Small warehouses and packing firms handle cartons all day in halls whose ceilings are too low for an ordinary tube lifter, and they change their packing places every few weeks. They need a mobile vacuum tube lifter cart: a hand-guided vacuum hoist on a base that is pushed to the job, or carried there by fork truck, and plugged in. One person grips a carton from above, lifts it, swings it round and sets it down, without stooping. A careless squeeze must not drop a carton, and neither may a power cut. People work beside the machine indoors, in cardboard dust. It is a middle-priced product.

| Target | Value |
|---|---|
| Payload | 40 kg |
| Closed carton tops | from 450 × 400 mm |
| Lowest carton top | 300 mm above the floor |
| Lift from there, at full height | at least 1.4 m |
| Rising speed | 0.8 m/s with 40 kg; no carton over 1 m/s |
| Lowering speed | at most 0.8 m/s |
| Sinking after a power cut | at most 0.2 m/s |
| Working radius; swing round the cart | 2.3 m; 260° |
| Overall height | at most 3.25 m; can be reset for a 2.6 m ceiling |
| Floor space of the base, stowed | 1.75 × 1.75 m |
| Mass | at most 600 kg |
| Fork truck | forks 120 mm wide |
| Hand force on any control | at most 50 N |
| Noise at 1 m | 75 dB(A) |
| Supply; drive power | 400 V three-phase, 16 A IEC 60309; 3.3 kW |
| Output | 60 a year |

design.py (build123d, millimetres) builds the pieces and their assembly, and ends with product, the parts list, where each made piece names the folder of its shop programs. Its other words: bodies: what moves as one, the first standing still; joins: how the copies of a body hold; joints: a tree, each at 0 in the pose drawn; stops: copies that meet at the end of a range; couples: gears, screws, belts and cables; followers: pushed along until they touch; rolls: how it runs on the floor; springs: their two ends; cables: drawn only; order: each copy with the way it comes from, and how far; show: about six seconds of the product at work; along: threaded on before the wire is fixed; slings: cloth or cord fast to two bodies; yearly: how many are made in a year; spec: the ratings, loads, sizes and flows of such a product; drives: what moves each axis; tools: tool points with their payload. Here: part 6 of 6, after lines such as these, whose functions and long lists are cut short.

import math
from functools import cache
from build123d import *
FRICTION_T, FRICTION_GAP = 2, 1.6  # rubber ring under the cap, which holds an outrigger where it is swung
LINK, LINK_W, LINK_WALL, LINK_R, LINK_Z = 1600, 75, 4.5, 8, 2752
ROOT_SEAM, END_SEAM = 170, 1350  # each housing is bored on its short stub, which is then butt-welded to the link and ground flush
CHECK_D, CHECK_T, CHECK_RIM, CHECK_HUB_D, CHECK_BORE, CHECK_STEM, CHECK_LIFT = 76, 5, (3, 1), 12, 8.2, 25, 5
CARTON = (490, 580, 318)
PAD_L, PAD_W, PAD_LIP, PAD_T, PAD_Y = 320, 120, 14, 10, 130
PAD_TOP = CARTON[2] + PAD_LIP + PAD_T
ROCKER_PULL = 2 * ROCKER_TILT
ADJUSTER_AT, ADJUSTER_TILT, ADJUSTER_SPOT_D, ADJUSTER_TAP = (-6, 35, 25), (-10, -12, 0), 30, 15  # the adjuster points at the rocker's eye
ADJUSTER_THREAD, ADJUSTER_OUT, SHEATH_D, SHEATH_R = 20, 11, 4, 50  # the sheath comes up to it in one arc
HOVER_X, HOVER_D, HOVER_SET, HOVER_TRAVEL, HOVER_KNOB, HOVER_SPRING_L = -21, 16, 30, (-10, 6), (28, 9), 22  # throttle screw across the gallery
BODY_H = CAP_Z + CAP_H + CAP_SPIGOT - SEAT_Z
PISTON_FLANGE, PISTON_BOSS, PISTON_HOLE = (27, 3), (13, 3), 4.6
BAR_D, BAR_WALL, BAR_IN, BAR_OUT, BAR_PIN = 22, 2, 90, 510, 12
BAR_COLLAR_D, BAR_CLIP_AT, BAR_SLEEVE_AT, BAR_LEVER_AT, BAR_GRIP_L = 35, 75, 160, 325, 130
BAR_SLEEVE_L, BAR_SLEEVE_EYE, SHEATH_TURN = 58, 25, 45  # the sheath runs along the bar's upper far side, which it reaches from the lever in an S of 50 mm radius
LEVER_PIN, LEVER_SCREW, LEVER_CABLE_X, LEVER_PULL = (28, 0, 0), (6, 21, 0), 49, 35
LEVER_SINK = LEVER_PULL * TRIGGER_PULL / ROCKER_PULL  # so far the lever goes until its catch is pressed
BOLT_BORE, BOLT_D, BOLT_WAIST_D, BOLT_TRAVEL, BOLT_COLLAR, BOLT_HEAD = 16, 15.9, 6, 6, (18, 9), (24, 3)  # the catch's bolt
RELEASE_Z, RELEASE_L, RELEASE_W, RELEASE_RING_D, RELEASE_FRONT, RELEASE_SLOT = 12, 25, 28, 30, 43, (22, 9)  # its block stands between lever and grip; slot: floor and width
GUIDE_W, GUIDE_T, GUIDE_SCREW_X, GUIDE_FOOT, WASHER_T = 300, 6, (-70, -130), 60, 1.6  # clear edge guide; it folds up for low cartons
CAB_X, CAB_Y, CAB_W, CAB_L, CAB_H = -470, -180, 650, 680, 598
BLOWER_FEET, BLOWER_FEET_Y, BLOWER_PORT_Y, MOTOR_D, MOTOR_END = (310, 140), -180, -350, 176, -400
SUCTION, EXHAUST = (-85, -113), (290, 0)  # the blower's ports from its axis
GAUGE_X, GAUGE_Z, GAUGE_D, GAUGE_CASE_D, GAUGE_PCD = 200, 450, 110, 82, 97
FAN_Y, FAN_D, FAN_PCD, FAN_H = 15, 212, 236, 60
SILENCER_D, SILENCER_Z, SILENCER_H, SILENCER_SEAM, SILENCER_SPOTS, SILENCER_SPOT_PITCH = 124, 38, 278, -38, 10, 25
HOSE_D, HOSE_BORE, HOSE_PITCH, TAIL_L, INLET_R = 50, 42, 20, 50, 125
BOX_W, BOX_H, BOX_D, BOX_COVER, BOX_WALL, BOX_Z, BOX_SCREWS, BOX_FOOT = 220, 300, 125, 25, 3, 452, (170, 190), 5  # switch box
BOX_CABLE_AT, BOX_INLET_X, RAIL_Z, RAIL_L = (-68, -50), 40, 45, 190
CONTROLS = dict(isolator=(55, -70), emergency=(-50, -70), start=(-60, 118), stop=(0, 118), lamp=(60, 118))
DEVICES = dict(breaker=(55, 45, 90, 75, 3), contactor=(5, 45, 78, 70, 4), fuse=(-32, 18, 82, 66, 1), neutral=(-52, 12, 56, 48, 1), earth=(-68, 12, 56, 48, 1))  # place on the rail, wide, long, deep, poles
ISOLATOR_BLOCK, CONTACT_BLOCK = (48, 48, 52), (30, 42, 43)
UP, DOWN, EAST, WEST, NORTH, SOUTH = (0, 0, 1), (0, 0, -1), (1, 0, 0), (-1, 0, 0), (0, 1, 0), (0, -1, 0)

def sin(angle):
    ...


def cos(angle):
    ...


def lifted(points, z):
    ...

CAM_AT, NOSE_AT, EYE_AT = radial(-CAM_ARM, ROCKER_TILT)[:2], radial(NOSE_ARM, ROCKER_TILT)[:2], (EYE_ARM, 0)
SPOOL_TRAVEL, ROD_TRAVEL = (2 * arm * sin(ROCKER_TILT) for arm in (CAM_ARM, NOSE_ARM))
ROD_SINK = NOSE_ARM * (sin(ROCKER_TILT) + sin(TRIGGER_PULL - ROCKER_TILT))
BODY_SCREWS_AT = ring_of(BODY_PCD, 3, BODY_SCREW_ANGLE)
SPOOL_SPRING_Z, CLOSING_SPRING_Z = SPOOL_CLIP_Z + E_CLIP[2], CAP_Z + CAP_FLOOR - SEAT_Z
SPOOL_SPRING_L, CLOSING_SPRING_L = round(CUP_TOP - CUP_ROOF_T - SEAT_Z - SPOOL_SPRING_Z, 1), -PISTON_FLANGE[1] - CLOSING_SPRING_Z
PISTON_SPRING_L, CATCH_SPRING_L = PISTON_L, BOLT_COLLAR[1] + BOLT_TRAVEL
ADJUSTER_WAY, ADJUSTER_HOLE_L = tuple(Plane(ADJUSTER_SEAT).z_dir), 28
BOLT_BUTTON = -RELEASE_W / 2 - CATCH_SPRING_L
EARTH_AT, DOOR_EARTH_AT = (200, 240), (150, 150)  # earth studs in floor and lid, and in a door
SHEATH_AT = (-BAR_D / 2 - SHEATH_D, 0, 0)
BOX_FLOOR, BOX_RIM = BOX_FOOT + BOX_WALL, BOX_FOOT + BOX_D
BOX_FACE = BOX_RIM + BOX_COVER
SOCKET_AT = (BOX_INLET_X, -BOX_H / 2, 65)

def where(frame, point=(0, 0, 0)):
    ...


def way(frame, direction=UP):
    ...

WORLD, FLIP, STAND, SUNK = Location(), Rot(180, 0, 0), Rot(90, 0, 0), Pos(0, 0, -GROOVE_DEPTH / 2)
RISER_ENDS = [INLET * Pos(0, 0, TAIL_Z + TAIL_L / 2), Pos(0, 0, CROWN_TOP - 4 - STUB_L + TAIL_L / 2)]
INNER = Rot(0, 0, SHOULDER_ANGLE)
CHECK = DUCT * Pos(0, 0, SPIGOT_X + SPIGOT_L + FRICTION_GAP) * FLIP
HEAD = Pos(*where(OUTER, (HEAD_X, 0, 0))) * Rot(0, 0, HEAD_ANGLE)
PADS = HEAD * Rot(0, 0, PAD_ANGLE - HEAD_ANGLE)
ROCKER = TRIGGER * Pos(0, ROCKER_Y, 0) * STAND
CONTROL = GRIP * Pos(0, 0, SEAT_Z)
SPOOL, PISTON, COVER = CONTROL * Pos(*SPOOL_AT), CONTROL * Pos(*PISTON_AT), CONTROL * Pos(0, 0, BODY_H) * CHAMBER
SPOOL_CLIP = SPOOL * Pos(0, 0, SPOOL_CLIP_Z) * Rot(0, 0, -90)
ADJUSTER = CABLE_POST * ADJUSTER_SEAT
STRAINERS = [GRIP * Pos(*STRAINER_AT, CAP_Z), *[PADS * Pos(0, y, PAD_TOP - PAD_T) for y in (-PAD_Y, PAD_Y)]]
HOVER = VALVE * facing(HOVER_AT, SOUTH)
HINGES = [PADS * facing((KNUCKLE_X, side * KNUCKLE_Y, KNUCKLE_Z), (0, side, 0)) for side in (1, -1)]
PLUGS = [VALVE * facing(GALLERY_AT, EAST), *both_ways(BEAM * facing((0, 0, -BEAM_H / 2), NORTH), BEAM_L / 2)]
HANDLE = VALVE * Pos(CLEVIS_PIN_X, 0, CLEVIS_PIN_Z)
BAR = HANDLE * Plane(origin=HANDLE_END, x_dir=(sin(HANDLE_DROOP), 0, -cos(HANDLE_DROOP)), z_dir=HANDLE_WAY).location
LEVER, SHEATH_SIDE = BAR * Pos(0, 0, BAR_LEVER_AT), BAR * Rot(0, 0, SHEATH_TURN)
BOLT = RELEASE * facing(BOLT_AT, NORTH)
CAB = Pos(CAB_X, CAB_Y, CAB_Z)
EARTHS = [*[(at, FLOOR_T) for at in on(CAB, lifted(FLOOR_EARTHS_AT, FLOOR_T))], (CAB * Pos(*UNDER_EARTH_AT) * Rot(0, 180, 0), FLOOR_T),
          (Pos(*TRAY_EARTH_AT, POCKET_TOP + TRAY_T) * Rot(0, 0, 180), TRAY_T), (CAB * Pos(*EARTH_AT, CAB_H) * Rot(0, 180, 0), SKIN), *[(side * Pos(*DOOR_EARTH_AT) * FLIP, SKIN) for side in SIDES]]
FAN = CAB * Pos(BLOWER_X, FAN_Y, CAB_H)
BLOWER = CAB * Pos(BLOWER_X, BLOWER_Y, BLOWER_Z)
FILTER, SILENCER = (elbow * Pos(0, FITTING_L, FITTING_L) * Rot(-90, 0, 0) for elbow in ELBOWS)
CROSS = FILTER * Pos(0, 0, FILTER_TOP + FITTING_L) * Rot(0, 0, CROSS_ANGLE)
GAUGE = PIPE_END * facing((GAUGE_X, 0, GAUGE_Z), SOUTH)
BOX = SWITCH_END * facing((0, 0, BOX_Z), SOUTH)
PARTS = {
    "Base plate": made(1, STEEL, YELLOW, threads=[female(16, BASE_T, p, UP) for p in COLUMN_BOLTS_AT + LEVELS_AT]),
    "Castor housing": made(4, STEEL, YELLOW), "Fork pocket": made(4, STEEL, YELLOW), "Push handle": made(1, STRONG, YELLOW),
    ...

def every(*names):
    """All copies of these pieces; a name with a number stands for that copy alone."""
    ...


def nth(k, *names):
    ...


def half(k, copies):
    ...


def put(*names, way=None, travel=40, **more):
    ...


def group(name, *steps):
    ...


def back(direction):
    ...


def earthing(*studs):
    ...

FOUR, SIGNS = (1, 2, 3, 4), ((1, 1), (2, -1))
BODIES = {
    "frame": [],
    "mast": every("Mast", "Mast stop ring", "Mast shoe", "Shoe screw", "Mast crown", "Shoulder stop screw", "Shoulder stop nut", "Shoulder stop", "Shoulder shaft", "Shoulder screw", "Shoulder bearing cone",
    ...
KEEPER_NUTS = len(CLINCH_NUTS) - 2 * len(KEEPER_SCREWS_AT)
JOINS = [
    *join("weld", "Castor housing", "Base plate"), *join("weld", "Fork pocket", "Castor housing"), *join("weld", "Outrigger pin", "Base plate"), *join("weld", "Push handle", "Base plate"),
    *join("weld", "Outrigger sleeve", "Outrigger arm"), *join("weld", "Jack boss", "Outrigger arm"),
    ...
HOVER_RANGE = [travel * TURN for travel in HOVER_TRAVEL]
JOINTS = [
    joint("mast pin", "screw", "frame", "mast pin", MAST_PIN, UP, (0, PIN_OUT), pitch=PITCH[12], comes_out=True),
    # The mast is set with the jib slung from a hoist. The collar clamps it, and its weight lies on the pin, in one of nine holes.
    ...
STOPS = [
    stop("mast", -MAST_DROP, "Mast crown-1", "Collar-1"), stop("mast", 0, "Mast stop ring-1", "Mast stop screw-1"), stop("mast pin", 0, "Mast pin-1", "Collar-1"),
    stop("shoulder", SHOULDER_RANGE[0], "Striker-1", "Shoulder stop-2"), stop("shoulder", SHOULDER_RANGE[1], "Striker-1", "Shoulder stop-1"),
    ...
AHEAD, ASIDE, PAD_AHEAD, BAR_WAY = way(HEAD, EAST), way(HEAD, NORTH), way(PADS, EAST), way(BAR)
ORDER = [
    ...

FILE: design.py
    group("grip", put("Head grip"), put("Grip core", way=DOWN, travel=200), put("Core O-ring", way=UP, travel=50), put("Closing spring", way=UP), put("Load piston", way=UP),
          put("Valve body", way=UP, travel=90), *[put(f"Body screw-{k}", path=[[0, 0, -50], way(HEAD, at)]) for k, at in enumerate(BODY_SCREWS_AT, 1)],
          put("Spool", way=UP, travel=120), put("Spool spring", way=DOWN, travel=50), put("Spool clip", way=way(SPOOL_CLIP, WEST)), put("Valve cover", way=UP), put("Valve cover screw", "Core screw", way=UP),
          *[put(name, path=[[0, 0, -30], way(HEAD, (70, 0, 0))]) for name in ("Trigger", "@rocker")], put("Trigger bolt", way=ASIDE, travel=60), put("Trigger nut", way=back(ASIDE)),
          put("Piston stem", way=DOWN, travel=90), *[put(name, way=UP, travel=60) for name in ("Piston spring", "Stem washer", "Stem nut")], put("Strainer-1", way=DOWN)),
    group("catch", put("Catch bolt"), put("Catch spring", way=way(BOLT), travel=50), put("Catch block", way=way(BOLT)), put("Catch clip", way=way(BOLT, WEST))),
    group("adjuster", put("Cable adjuster"), put("Adjuster nut", way=way(ADJUSTER, DOWN))),
    group("swivel", put("Swivel spindle"), put("Bearing retainer", way=UP), put("Swivel bearing outer ring", "Swivel bearing inner ring", way=UP), put("Swivel circlip", way=UP), put("Swivel O-ring", way=UP)),
    group("pads", put("Pad beam"), *[put(copy, way=way(PLUGS[k - 1])) for k in (2, 3) for copy in nth(k, "Plug ring", "Gallery plug")], put("Pad O-ring", way=DOWN),
          *[put(*nth(k, "Pad plate", "Pad lip"), way=DOWN) for k in (1, 2)], put("Strainer-2", "Strainer-3", way=DOWN), put("Pad screw", way=UP, travel=50), put("Beam O-ring", way=UP)),
    group("guide side", put("Guide side"), put(*every("Guide knuckle")[2:], way=PAD_AHEAD), put(*every("Guide washer")[8:], way=back(PAD_AHEAD)), put(*every("Knuckle screw")[4:], way=back(PAD_AHEAD)),
          put("Bow handle", way=back(PAD_AHEAD)), put("Bow screw", way=PAD_AHEAD)),
    group("guide", put("Guide top"), put(*every("Guide knuckle")[:2], way=UP), put(*every("Guide washer")[4:8], way=DOWN), put(*every("Knuckle screw")[:4], way=DOWN),
          put("@guide side", way=back(PAD_AHEAD), travel=60), put(*every("Friction washer")[1:], way=UP),
          *[step for k, at in enumerate(HINGES, 1) for step in (put(f"Hinge washer-{2 * k - 1}", way=way(at)), put(f"Hinge bolt-{k}", way=way(at), travel=50),
                                                                 put(f"Hinge washer-{2 * k}", way=way(at, DOWN), travel=20), put(f"Hinge nut-{k}", way=way(at, DOWN), travel=20))]),
    group("handle", put("Handle tube"), put("Handle tongue", way=AHEAD), put("Handle bar", way=BAR_WAY, travel=100), put("Handle collar", way=BAR_WAY, travel=BAR_OUT + 40),
          put("Bar screw", way=way(BAR, NORTH), travel=50), put("Bar nut", way=way(BAR, SOUTH)), put("Cable clip", "Cable sleeve", way=BAR_WAY, travel=BAR_OUT),
          put("Lever bracket", "Lever blade", way=BAR_WAY, travel=BAR_OUT), put("Lever screw", way=way(BAR, EAST)), put("@catch", way=BAR_WAY, travel=200), put("Catch screw", way=way(BOLT)),
          put("Grip ring", way=BAR_WAY, travel=160), put("Bar grip", way=BAR_WAY, travel=150), put("Grip end", way=BAR_WAY)),
    group("head", put("Valve block"), put("Plug ring-1", way=AHEAD), put("Gallery plug-1", way=AHEAD), put("Cable post", way=UP), put("Post screw", way=UP), put("@adjuster", way=way(ADJUSTER)),
          put("Hover spring", way=back(ASIDE)), put("Hover screw", way=back(ASIDE), travel=60), put("Grip O-ring", way=UP), put("@grip", way=UP), put("Grip screw", way=DOWN, travel=60),
          put("@swivel", way=DOWN), put("Retainer screw", way=DOWN), put("@pads", way=DOWN), put("Spindle screw", way=DOWN, travel=50), put("@guide", way=back(PAD_AHEAD), travel=160),
          put(*every("Guide washer")[:4], way=UP, travel=20), put("Guide screw", way=UP, travel=20), put("@handle", way=back(AHEAD)), put("Handle bolt", way=back(ASIDE), travel=60), put("Handle nut", way=ASIDE)),
    put("Lift tube run", "Lift tube fall", in_place="threaded"), put("Tube sleeve", in_place="threaded"), put("@head", way=DOWN, travel=90), put("Tube clamp", in_place="opened"),

    group("lid", put("Lid"), put("Earth stud-6", way=UP), put("Lid handle", way=UP), put("Lid handle screw", way=DOWN), put("Fan frame", "Fan rotor", way=DOWN), put("Fan guard", way=UP), put("Fan screw", way=UP),
          *earthing(6), put("Lid lining", way=DOWN, travel=80)),
    *[group(f"door {k}", put(f"Door-{k}"), put(f"Earth stud-{6 + k}", way=(side, 0, 0)), put(*every("Door pull")[2 * k - 2:2 * k], way=(side, 0, 0)), put(f"Door lining-{k}", way=(-side, 0, 0)),
            *earthing(6 + k)) for k, side in SIGNS],
    group("cover", put("Switch cover"), put("Isolator plate", "Isolator knob", way=NORTH), put("Emergency stop button", "Start button", "Stop button", "Lamp lens", way=NORTH),
          put("Isolator", "Emergency stop contact", "Start contact", "Stop contact", "Lamp holder", way=SOUTH)),
    group("pipe wall", put("Pipe wall"), put("Clinch nut-1", "Clinch nut-2", way=DOWN), put(*every("Clinch nut")[4:7], way=NORTH), put("Port doubler", way=NORTH)),
    group("switch wall", put("Switch wall"), put("Clinch nut-3", "Clinch nut-4", way=DOWN), put(*every("Clinch nut")[7:KEEPER_NUTS], way=SOUTH)),
    group("floor", put("Cabinet floor"), *[put(*half(k, every("Clinch nut")[KEEPER_NUTS:]), way=(-side, 0, 0), travel=10) for k, side in SIGNS],
          put(*every("Earth stud")[:3], way=DOWN), put("Earth stud-4", way=UP)),
    group("tray", put("Cabinet tray"), put("Earth stud-5", way=DOWN), *earthing(5)),
    group("switch box", put("Switch box"), put("Cable gland", way=SOUTH), put("Gland nut", way=NORTH, travel=130)),
    group("cabinet", put("@floor"), put("@pipe wall", way=SOUTH, travel=80), put("@switch wall", way=NORTH, travel=80), *[put(f"Side frame-{k}", way=(side, 0, 0)) for k, side in SIGNS],
          put("Wall port", path=[[0, 75, 0], [0, 0, CAB_H]]), put("Port screw", way=SOUTH), put("Gauge", "Gauge dial", "Gauge glass", way=SOUTH, travel=60), put("Gauge screw", way=SOUTH),
          put("Pipe wall lining", way=NORTH, travel=80), put("Switch wall lining", way=SOUTH), *earthing(*FOUR),
          put(*every("Buffer")[4:], way=UP), put(*every("Buffer nut")[4:8], way=DOWN),
          # The blower's hoses are first pushed right up the wall ports, where they clear it by 12 mm; after it they slide back onto its spigots.
          put("Blower", "Blower rotor", way=UP, travel=CAB_H), put(*every("Buffer nut")[12:], way=UP, travel=25), put("Blower hose", in_place="threaded"), put("Blower hose clamp", in_place="opened")),
    put("@tray", way=UP, travel=20), put("Tray screw", way=UP), put("Tray nut", way=DOWN, travel=20), put(*every("Buffer")[:4], way=UP), put(*every("Buffer nut")[:4], way=DOWN),
    put("@cabinet", way=UP, travel=40), put(*every("Buffer nut")[8:12], way=UP),
    *[step for k, side in SIGNS for step in (put(f"@door {k}", way=(side, 0, 0), travel=25), put(*every("Door keeper")[2 * k - 2:2 * k], way=(side, 0, 0), travel=10),
                                              put(*half(k, every("Keeper screw")), way=(side, 0, 0), travel=12))],
    put("@lid", way=UP, travel=80), put("Lid screw", way=UP),
    put("Pipe nipple", way=SOUTH), put("Pipe elbow", way=SOUTH), put("Silencer", way=UP), put("Filter bowl", "Filter cartridge", "Filter seal", "Filter lid", "Filter clip", way=UP),
    put("Pipe cross", way=UP), put("Relief valve", way=way(CROSS, SOUTH)), put("Bleed valve", "Bleed knob", way=UP), put("Hose tail", way=way(CROSS, EAST)),
    put("Supply hose", in_place="threaded"), put("Supply hose clamp", in_place="opened"),
    put("@switch box", way=NORTH), put("Box screw", way=NORTH), put("DIN rail", way=NORTH, travel=130), put("Rail screw", way=NORTH),
    put("Motor breaker", "Contactor", "Control fuse", "Neutral terminal", "Earth terminal", way=NORTH, travel=130), put("Mains inlet", way=DOWN), put("Inlet nut", way=UP),
    put("@cover", way=NORTH, travel=50), put("Cover screw", way=NORTH), put("Carton", way=PAD_AHEAD, travel=CARTON[0]),
]


def cable(d, finish, *stations):
    """Each station is a body, a frame, and a point and heading in that frame."""
    return {"d": d, "finish": finish, "through": [[body, where(frame, point), way(frame, heading)] for body, frame, point, heading in stations]}


def lead(d, colour, *stations):
    """A wire in the switch box: points and headings in the box's frame; one that names a frame has left the box."""
    return cable(d, f"{colour} plastic", *[("frame", *station) if len(station) == 3 else ("frame", BOX, *station) for station in stations])


def terminal(device, side, shift=0, z=40, inward=True):
    """Where a wire meets the upper (1) or lower (-1) face of a device on the rail."""
    x, _, long, *_ = DEVICES[device]
    return (x + shift, RAIL_Z + side * long / 2, z), (0, -side if inward else side, 0)


def contact(control, shift, inward=True):
    """Where a wire meets the back of a block on the cover."""
    (x, y), deep = CONTROLS[control], (ISOLATOR_BLOCK if control == "isolator" else CONTACT_BLOCK)[2]
    return (x, y + shift, BOX_FACE - BOX_WALL - deep), UP if inward else DOWN


def pole(dx, dz):
    return (SOCKET_AT[0] + dx, SOCKET_AT[1] + 30, SOCKET_AT[2] + dz), NORTH


def through_wall(dx, dy):
    return [((BOX_CABLE_AT[0] + dx, BOX_CABLE_AT[1] + dy, z), DOWN) for z in (BOX_FLOOR + 6, BOX_FOOT - 36)]


def lug(k, inward=True):
    """Where a wire meets the terminal on an earth stud."""
    return EARTHS[k - 1][0], (0, 20, 3), SOUTH if inward else NORTH


def sheath_arc(angle):
    """A station on the sheath's arc, so many degrees short of the adjuster's hole."""
    return "head", ADJUSTER, (SHEATH_R * (cos(angle) - 1), 0, -ADJUSTER_HOLE_L - SHEATH_R * sin(angle)), (sin(angle), 0, cos(angle))


SHEATH = [("handle", LEVER, (LEVER_CABLE_X, 0, -16), DOWN), ("handle", LEVER, (LEVER_CABLE_X, 0, -26), DOWN), ("handle", LEVER, (36, -8, -65), (-0.8, -0.45, -1)),
          ("handle", LEVER, (3, -16, -97), (-0.7, 0, -1)), *[("handle", SHEATH_SIDE, at, DOWN) for z in (BAR_SLEEVE_AT + BAR_SLEEVE_EYE, BAR_SLEEVE_AT, BAR_CLIP_AT) for at in lifted([SHEATH_AT], z)],
          ("handle", SHEATH_SIDE, (-22, 0, -20), DOWN), ("handle", HANDLE, (-190, 14, -6), (1, 0.1, 0.5)), ("handle", HANDLE, (-80, 24, 12), (1, 0.15, 0)),
          *[sheath_arc(angle) for angle in (78, 39, 0)], ("head", ADJUSTER, (0, 0, ADJUSTER_OUT), UP)]

# Supply: 3 x 400 V + N + PE, 16 A, at the inlet. No board: the blower starts direct on line.
# Power, 400 V 7.2 A: inlet - isolator - motor breaker (set to 7.2 A) - contactor - blower motor, 2.5 mm2.
# Control, 230 V 0.4 A: breaker L1 - fuse 2 A - emergency stop - stop - start, with the contactor's own contact across it - coil - neutral.
# An open stop, a tripped breaker or a lost supply drops the contactor, which stays out. The lamp and the fan (0.2 A) hang on the coil's circuit.
# Earth: inlet - earth terminal - studs in floor and lid, and a core in the cables of motor and fan; from the floor, straps to both doors and to the tray,
# whose screws bond the cart. The gauge is the only sensor.
CABLES = [
    cable(46, "dark grey plastic", ("frame", RISER_ENDS[0], (0, 0, TAIL_L / 2), UP), ("mast", RISER_ENDS[1], (0, 0, -TAIL_L / 2), UP)),
    cable(SHEATH_D, "#d9331d plastic", *SHEATH),  # Bowden cable from the handle's lever to the rocker: its sheath, then its wire
    cable(1.6, "stainless steel", ("lever", LEVER, (LEVER_CABLE_X, 0, -8), DOWN), *SHEATH, ("rocker", ROCKER * Pos(*EYE_AT) * STAND.inverse() * Rot(*ADJUSTER_TILT).inverse(), (0, 0, 0), UP)),
    lead(6, "white", (BLOWER, (SUCTION[0] - 65, BLOWER_PORT_Y + 30, SUCTION[1]), WEST), (CAB, (-275, -160, 220), UP), (CAB, (-130, -230, 440), EAST), (CAB, (130, -230, GAUGE_Z), EAST),
         (GAUGE, (0, 0, -50), UP)),  # gauge line
    lead(7, "black", pole(8, 6), contact("isolator", -10)),  # three phases
    lead(7, "black", contact("isolator", 14, False), terminal("breaker", -1)),
    lead(7, "black", terminal("breaker", 1, inward=False), ((30, RAIL_Z + 70, 40), WEST), terminal("contactor", 1)),
    lead(11, "black", terminal("contactor", -1, 6, 48, False), ((-30, -50, 55), WEST), *through_wall(-4.5, 0), (CAB, (75, 130, 395), SOUTH), (BLOWER, (70, -165, MOTOR_D / 2 + 30), WEST)),  # motor, 4 cores
    lead(6, "grey", terminal("contactor", -1, -16, 32, False), *through_wall(6.5, 0), (CAB, (100, 160, 490), (0, -1, 0.5)), (FAN, (FAN_D / 2 + 4, 0, -40), WEST)),  # fan, 3 cores
    lead(3.5, "#5aa832", pole(-12, 8), ((-20, -70, 76), (-1, 1, 0)), ((-66, -15, 66), (0, 1, -0.4)), terminal("earth", -1, 0, 46)),
    lead(3.5, "#5aa832", terminal("earth", -1, 0, 28, False), *through_wall(2, -7.5), (CAB, (130, 280, 300), DOWN), (CAB, (EARTH_AT[0], 305, 70), DOWN), lug(1)),
    lead(3.5, "#5aa832", terminal("earth", 1, 0, 28, False), ((-88, RAIL_Z + 30, 28), SOUTH), *through_wall(2, 7.5), (CAB, (150, 270, 480), UP), (CAB, (EARTH_AT[0], EARTH_AT[1] + 30, CAB_H - 30), UP), lug(6)),
    lead(3.5, "#5aa832", lug(4, False), (CAB, (165, 350, -14), NORTH), lug(5)),
    lead(3.5, "#5aa832", lug(7, False), (EARTHS[6][0], (0, 42, 30), UP), (CAB, (255, 200, 55), DOWN), (CAB, (250, 130, 12), SOUTH), lug(2)),
    lead(3.5, "#5aa832", lug(8, False), (EARTHS[7][0], (0, 42, 30), UP), (CAB, (-268, -125, 55), DOWN), (CAB, (-270, -190, 12), SOUTH), lug(3)),
    lead(3.5, "#2a5db0", pole(-4, 14), ((-8, -70, 82), (-1, 1, 0)), ((-50, -15, 68), (0, 1, -0.4)), terminal("neutral", -1, 0, 46)),
    lead(2.5, "red", terminal("breaker", 1, 15, 58, False), ((20, RAIL_Z + 85, 58), WEST), terminal("fuse", 1, 0, 55)),
    lead(2.5, "red", terminal("fuse", -1, 0, 58, False), ((-36, -22, 80), (-0.3, -0.6, 1)), contact("emergency", 12)),
    lead(2.5, "red", contact("emergency", -12, False), ((-88, -60, 92), NORTH), ((-88, 90, 92), NORTH), ((-35, 132, 86), EAST), contact("stop", 14)),
    lead(2.5, "red", contact("stop", 0, False), ((-30, 118, 92), WEST), contact("start", 0)),
    lead(2.5, "red", contact("stop", -14, False), terminal("contactor", 1, -6, 62)),  # to the holding contact
    lead(2.5, "red", contact("start", -14, False), ((-36, 106, 78), (1, 0, -0.5)), terminal("contactor", 1, -17, 58)),  # to the coil
    lead(2.5, "#2a5db0", terminal("contactor", 1, -17, 26, False), ((-32, RAIL_Z + 62, 26), WEST), terminal("neutral", 1, 0, 26)),
    lead(2.5, "red", terminal("contactor", 1, 17, 62, False), ((40, 106, 80), (1, 0, 0.6)), contact("lamp", -12)),
    lead(2.5, "#2a5db0", contact("lamp", 12, False), ((10, 138, 72), WEST), ((-45, 118, 52), (-0.5, -1, -0.3)), terminal("neutral", 1, 0, 44)),
]

# The air's way: from the pads through head, lift tube, check valve and jib to the top of the stretch hose in the column, and from its foot to the silencer;
# then from the strainer in the cap to the tube, in sink and in release, and to the pads. "bar" is vacuum here
PAD_MOUTH, AIR_MOUTH, TUBE_MOUTH = where(PADS, (0, PAD_Y, PAD_TOP - PAD_T / 2)), where(STRAINERS[0], (0, 0, 12)), where(CONTROL, (20, -20, BODY_H + 8))
RELEASED = {"catch": BOLT_TRAVEL, "lever": LEVER_PULL}
BEFORE_CHECK, AFTER_CHECK, IN_LINK = where(CHECK, (0, 30, -30)), where(CHECK, (0, 30, 40)), where(INNER, (ROOT_SEAM, 0, LINK_Z))
FLOWS = [{"of": "air", "bar": 0.5, "in": PAD_MOUTH, "out": TUBE_MOUTH, "open": {"hover": HOVER_RANGE[1]}, "bore": 6},
         {"of": "air", "bar": 0.5, "in": TUBE_MOUTH, "out": BEFORE_CHECK, "bore": 12},
         {"of": "air", "bar": 0.5, "in": BEFORE_CHECK, "out": AFTER_CHECK, "open": {"check valve": CHECK_LIFT}, "bore": 4},
         {"of": "air", "bar": 0.5, "in": AFTER_CHECK, "out": IN_LINK, "bore": 12},
         {"of": "air", "bar": 0.5, "in": IN_LINK, "out": where(RISER_ENDS[1], (0, 0, 5 - TAIL_L / 2)), "bore": 12},
         {"of": "air", "bar": 0.5, "in": where(RISER_ENDS[0], (0, 0, TAIL_L / 2 - 5)), "out": where(SILENCER, (0, 0, SILENCER_Z + SILENCER_H)), "bore": 12},
         {"of": "air", "bar": 0.5, "in": AIR_MOUTH, "out": TUBE_MOUTH, "open": {"lever": LEVER_SINK}, "shut": {"lever": 0}, "bore": 4},
         {"of": "air", "bar": 0.5, "in": AIR_MOUTH, "out": TUBE_MOUTH, "open": RELEASED, "bore": 4},
         {"of": "air", "bar": 0.5, "in": AIR_MOUTH, "out": PAD_MOUTH, "open": RELEASED, "shut": {"lever": 0}, "bore": 3}]

product = {
    "name": "Mobile vacuum tube lifter, 40 kg",
    "yearly": 60,
    "pieces": {name: entry if "bought" in entry else {"folder": name.lower().replace(" ", "_"), **entry} for name, (_, entry) in PARTS.items()},
    "bodies": BODIES,
    "joins": JOINS,
    "joints": JOINTS,
    "stops": STOPS,
    "couples": [{"follows": "rocker", "drive": "lever", "ratio": ROCKER_PULL / LEVER_PULL, "cable": True}],
    "followers": [{"joint": "spool", "between": ["Spool-1", "Rocker-1"], "toward": -1}, {"joint": "stem", "between": ["Piston stem-1", "Rocker pin-1", "Trigger-1"], "toward": -1}],
    "slings": [["Lift tube fall-1", "outer link", "head"]],
    "springs": [{"copy": "Spool spring-1", "from": ["head", where(SPOOL, (0, 0, SPOOL_SPRING_Z + SPOOL_SPRING_L))], "to": ["spool", where(SPOOL, (0, 0, SPOOL_SPRING_Z))]},
                {"copy": "Piston spring-1", "from": ["stem", where(PISTON, (0, 0, PISTON_SPRING_L))], "to": ["load piston", where(PISTON)]},
                {"copy": "Closing spring-1", "from": ["head", where(PISTON, (0, 0, CLOSING_SPRING_Z))], "to": ["load piston", where(PISTON, (0, 0, -PISTON_FLANGE[1]))]},
                {"copy": "Catch spring-1", "from": ["handle", where(BOLT, (0, 0, -RELEASE_W / 2))], "to": ["catch", where(BOLT, (0, 0, BOLT_BUTTON))]},
                {"copy": "Check spring-1", "from": ["outer link", where(CHECK, (0, 0, CHECK_STEM - WASHER_T))], "to": ["check disc", where(CHECK, (0, 0, FRICTION_T + CHECK_T))]},
                {"copy": "Hover spring-1", "from": ["head", where(HOVER)], "to": ["throttle", where(HOVER, (0, 0, HOVER_SPRING_L))]}],
    "rolls": {"along": list(NORTH), "wheels": [[f"wheel {k}", f"Castor wheel-{k}"] for k in FOUR]},
    # The lift tube pulls with 50 kPa on its 120 mm cap, 565 N, against 517 N of load, head and tube. With the bleed valve shut it lifts a tight carton of 40 kg
    # at 800 mm/s and one of 5 kg at 1400; the bleed valve is opened to bring that under 1000. If the blower stops while the lever is held at sink,
    # the load gains the speed that it would have risen at, as the blower runs down, until the lever is let go.
    # The blower's motor gives 3.3 kW at 2900 rpm.
    "drives": [{"joint": "lift", "by": ["Lift tube run-1", "Lift tube fall-1"], "rated": 565, "peak": 565, "speed": 800},
               {"joint": "blower", "by": ["Blower-1", "Blower rotor-1"], "rated": 10.9, "peak": 27, "speed": 17400},
               {"joint": "fan", "by": ["Fan frame-1", "Fan rotor-1"], "rated": 0.06, "peak": 0.09, "speed": 15600}],
    "tools": [{"on": "Pad beam-1", "at": where(PADS, (0, 0, CARTON[2])), "payload_kg": 40}],
    "cables": CABLES,
    "order": ORDER,
    "show": [{"move": {"lift": 820, "handle": 8, "blower": 720, "fan": 720}, "seconds": 1.5},
             {"move": {"shoulder": -70, "elbow": 30, "swivel": 45, "handle": 45, "trigger": 18, "blower": 1440, "fan": 1440}, "seconds": 2},
             {"move": {"lift": 0, "trigger": 0, "lever": LEVER_SINK, "blower": 2160, "fan": 2160}, "seconds": 1.8}, {"move": {"catch": BOLT_TRAVEL}, "seconds": 0.3},
             {"move": {"lever": LEVER_PULL}, "seconds": 0.4}, {"move": {"lever": 0}, "seconds": 0.3}, {"move": {"catch": 0}, "seconds": 0.2}],
    "spec": {"grams": 500000, "volts": 400, "watts": 3300, "flows": FLOWS, "loads": [{"on": "Pad beam-1", "newtons": 400, "way": list(DOWN)}],
             "work": [{"drive": "lever", "by": "hand", "out": "spool", "travel": SPOOL_TRAVEL, "newtons": 10}, {"drive": "trigger", "by": "hand", "out": "stem", "travel": ROD_SINK, "newtons": 23}]},
}
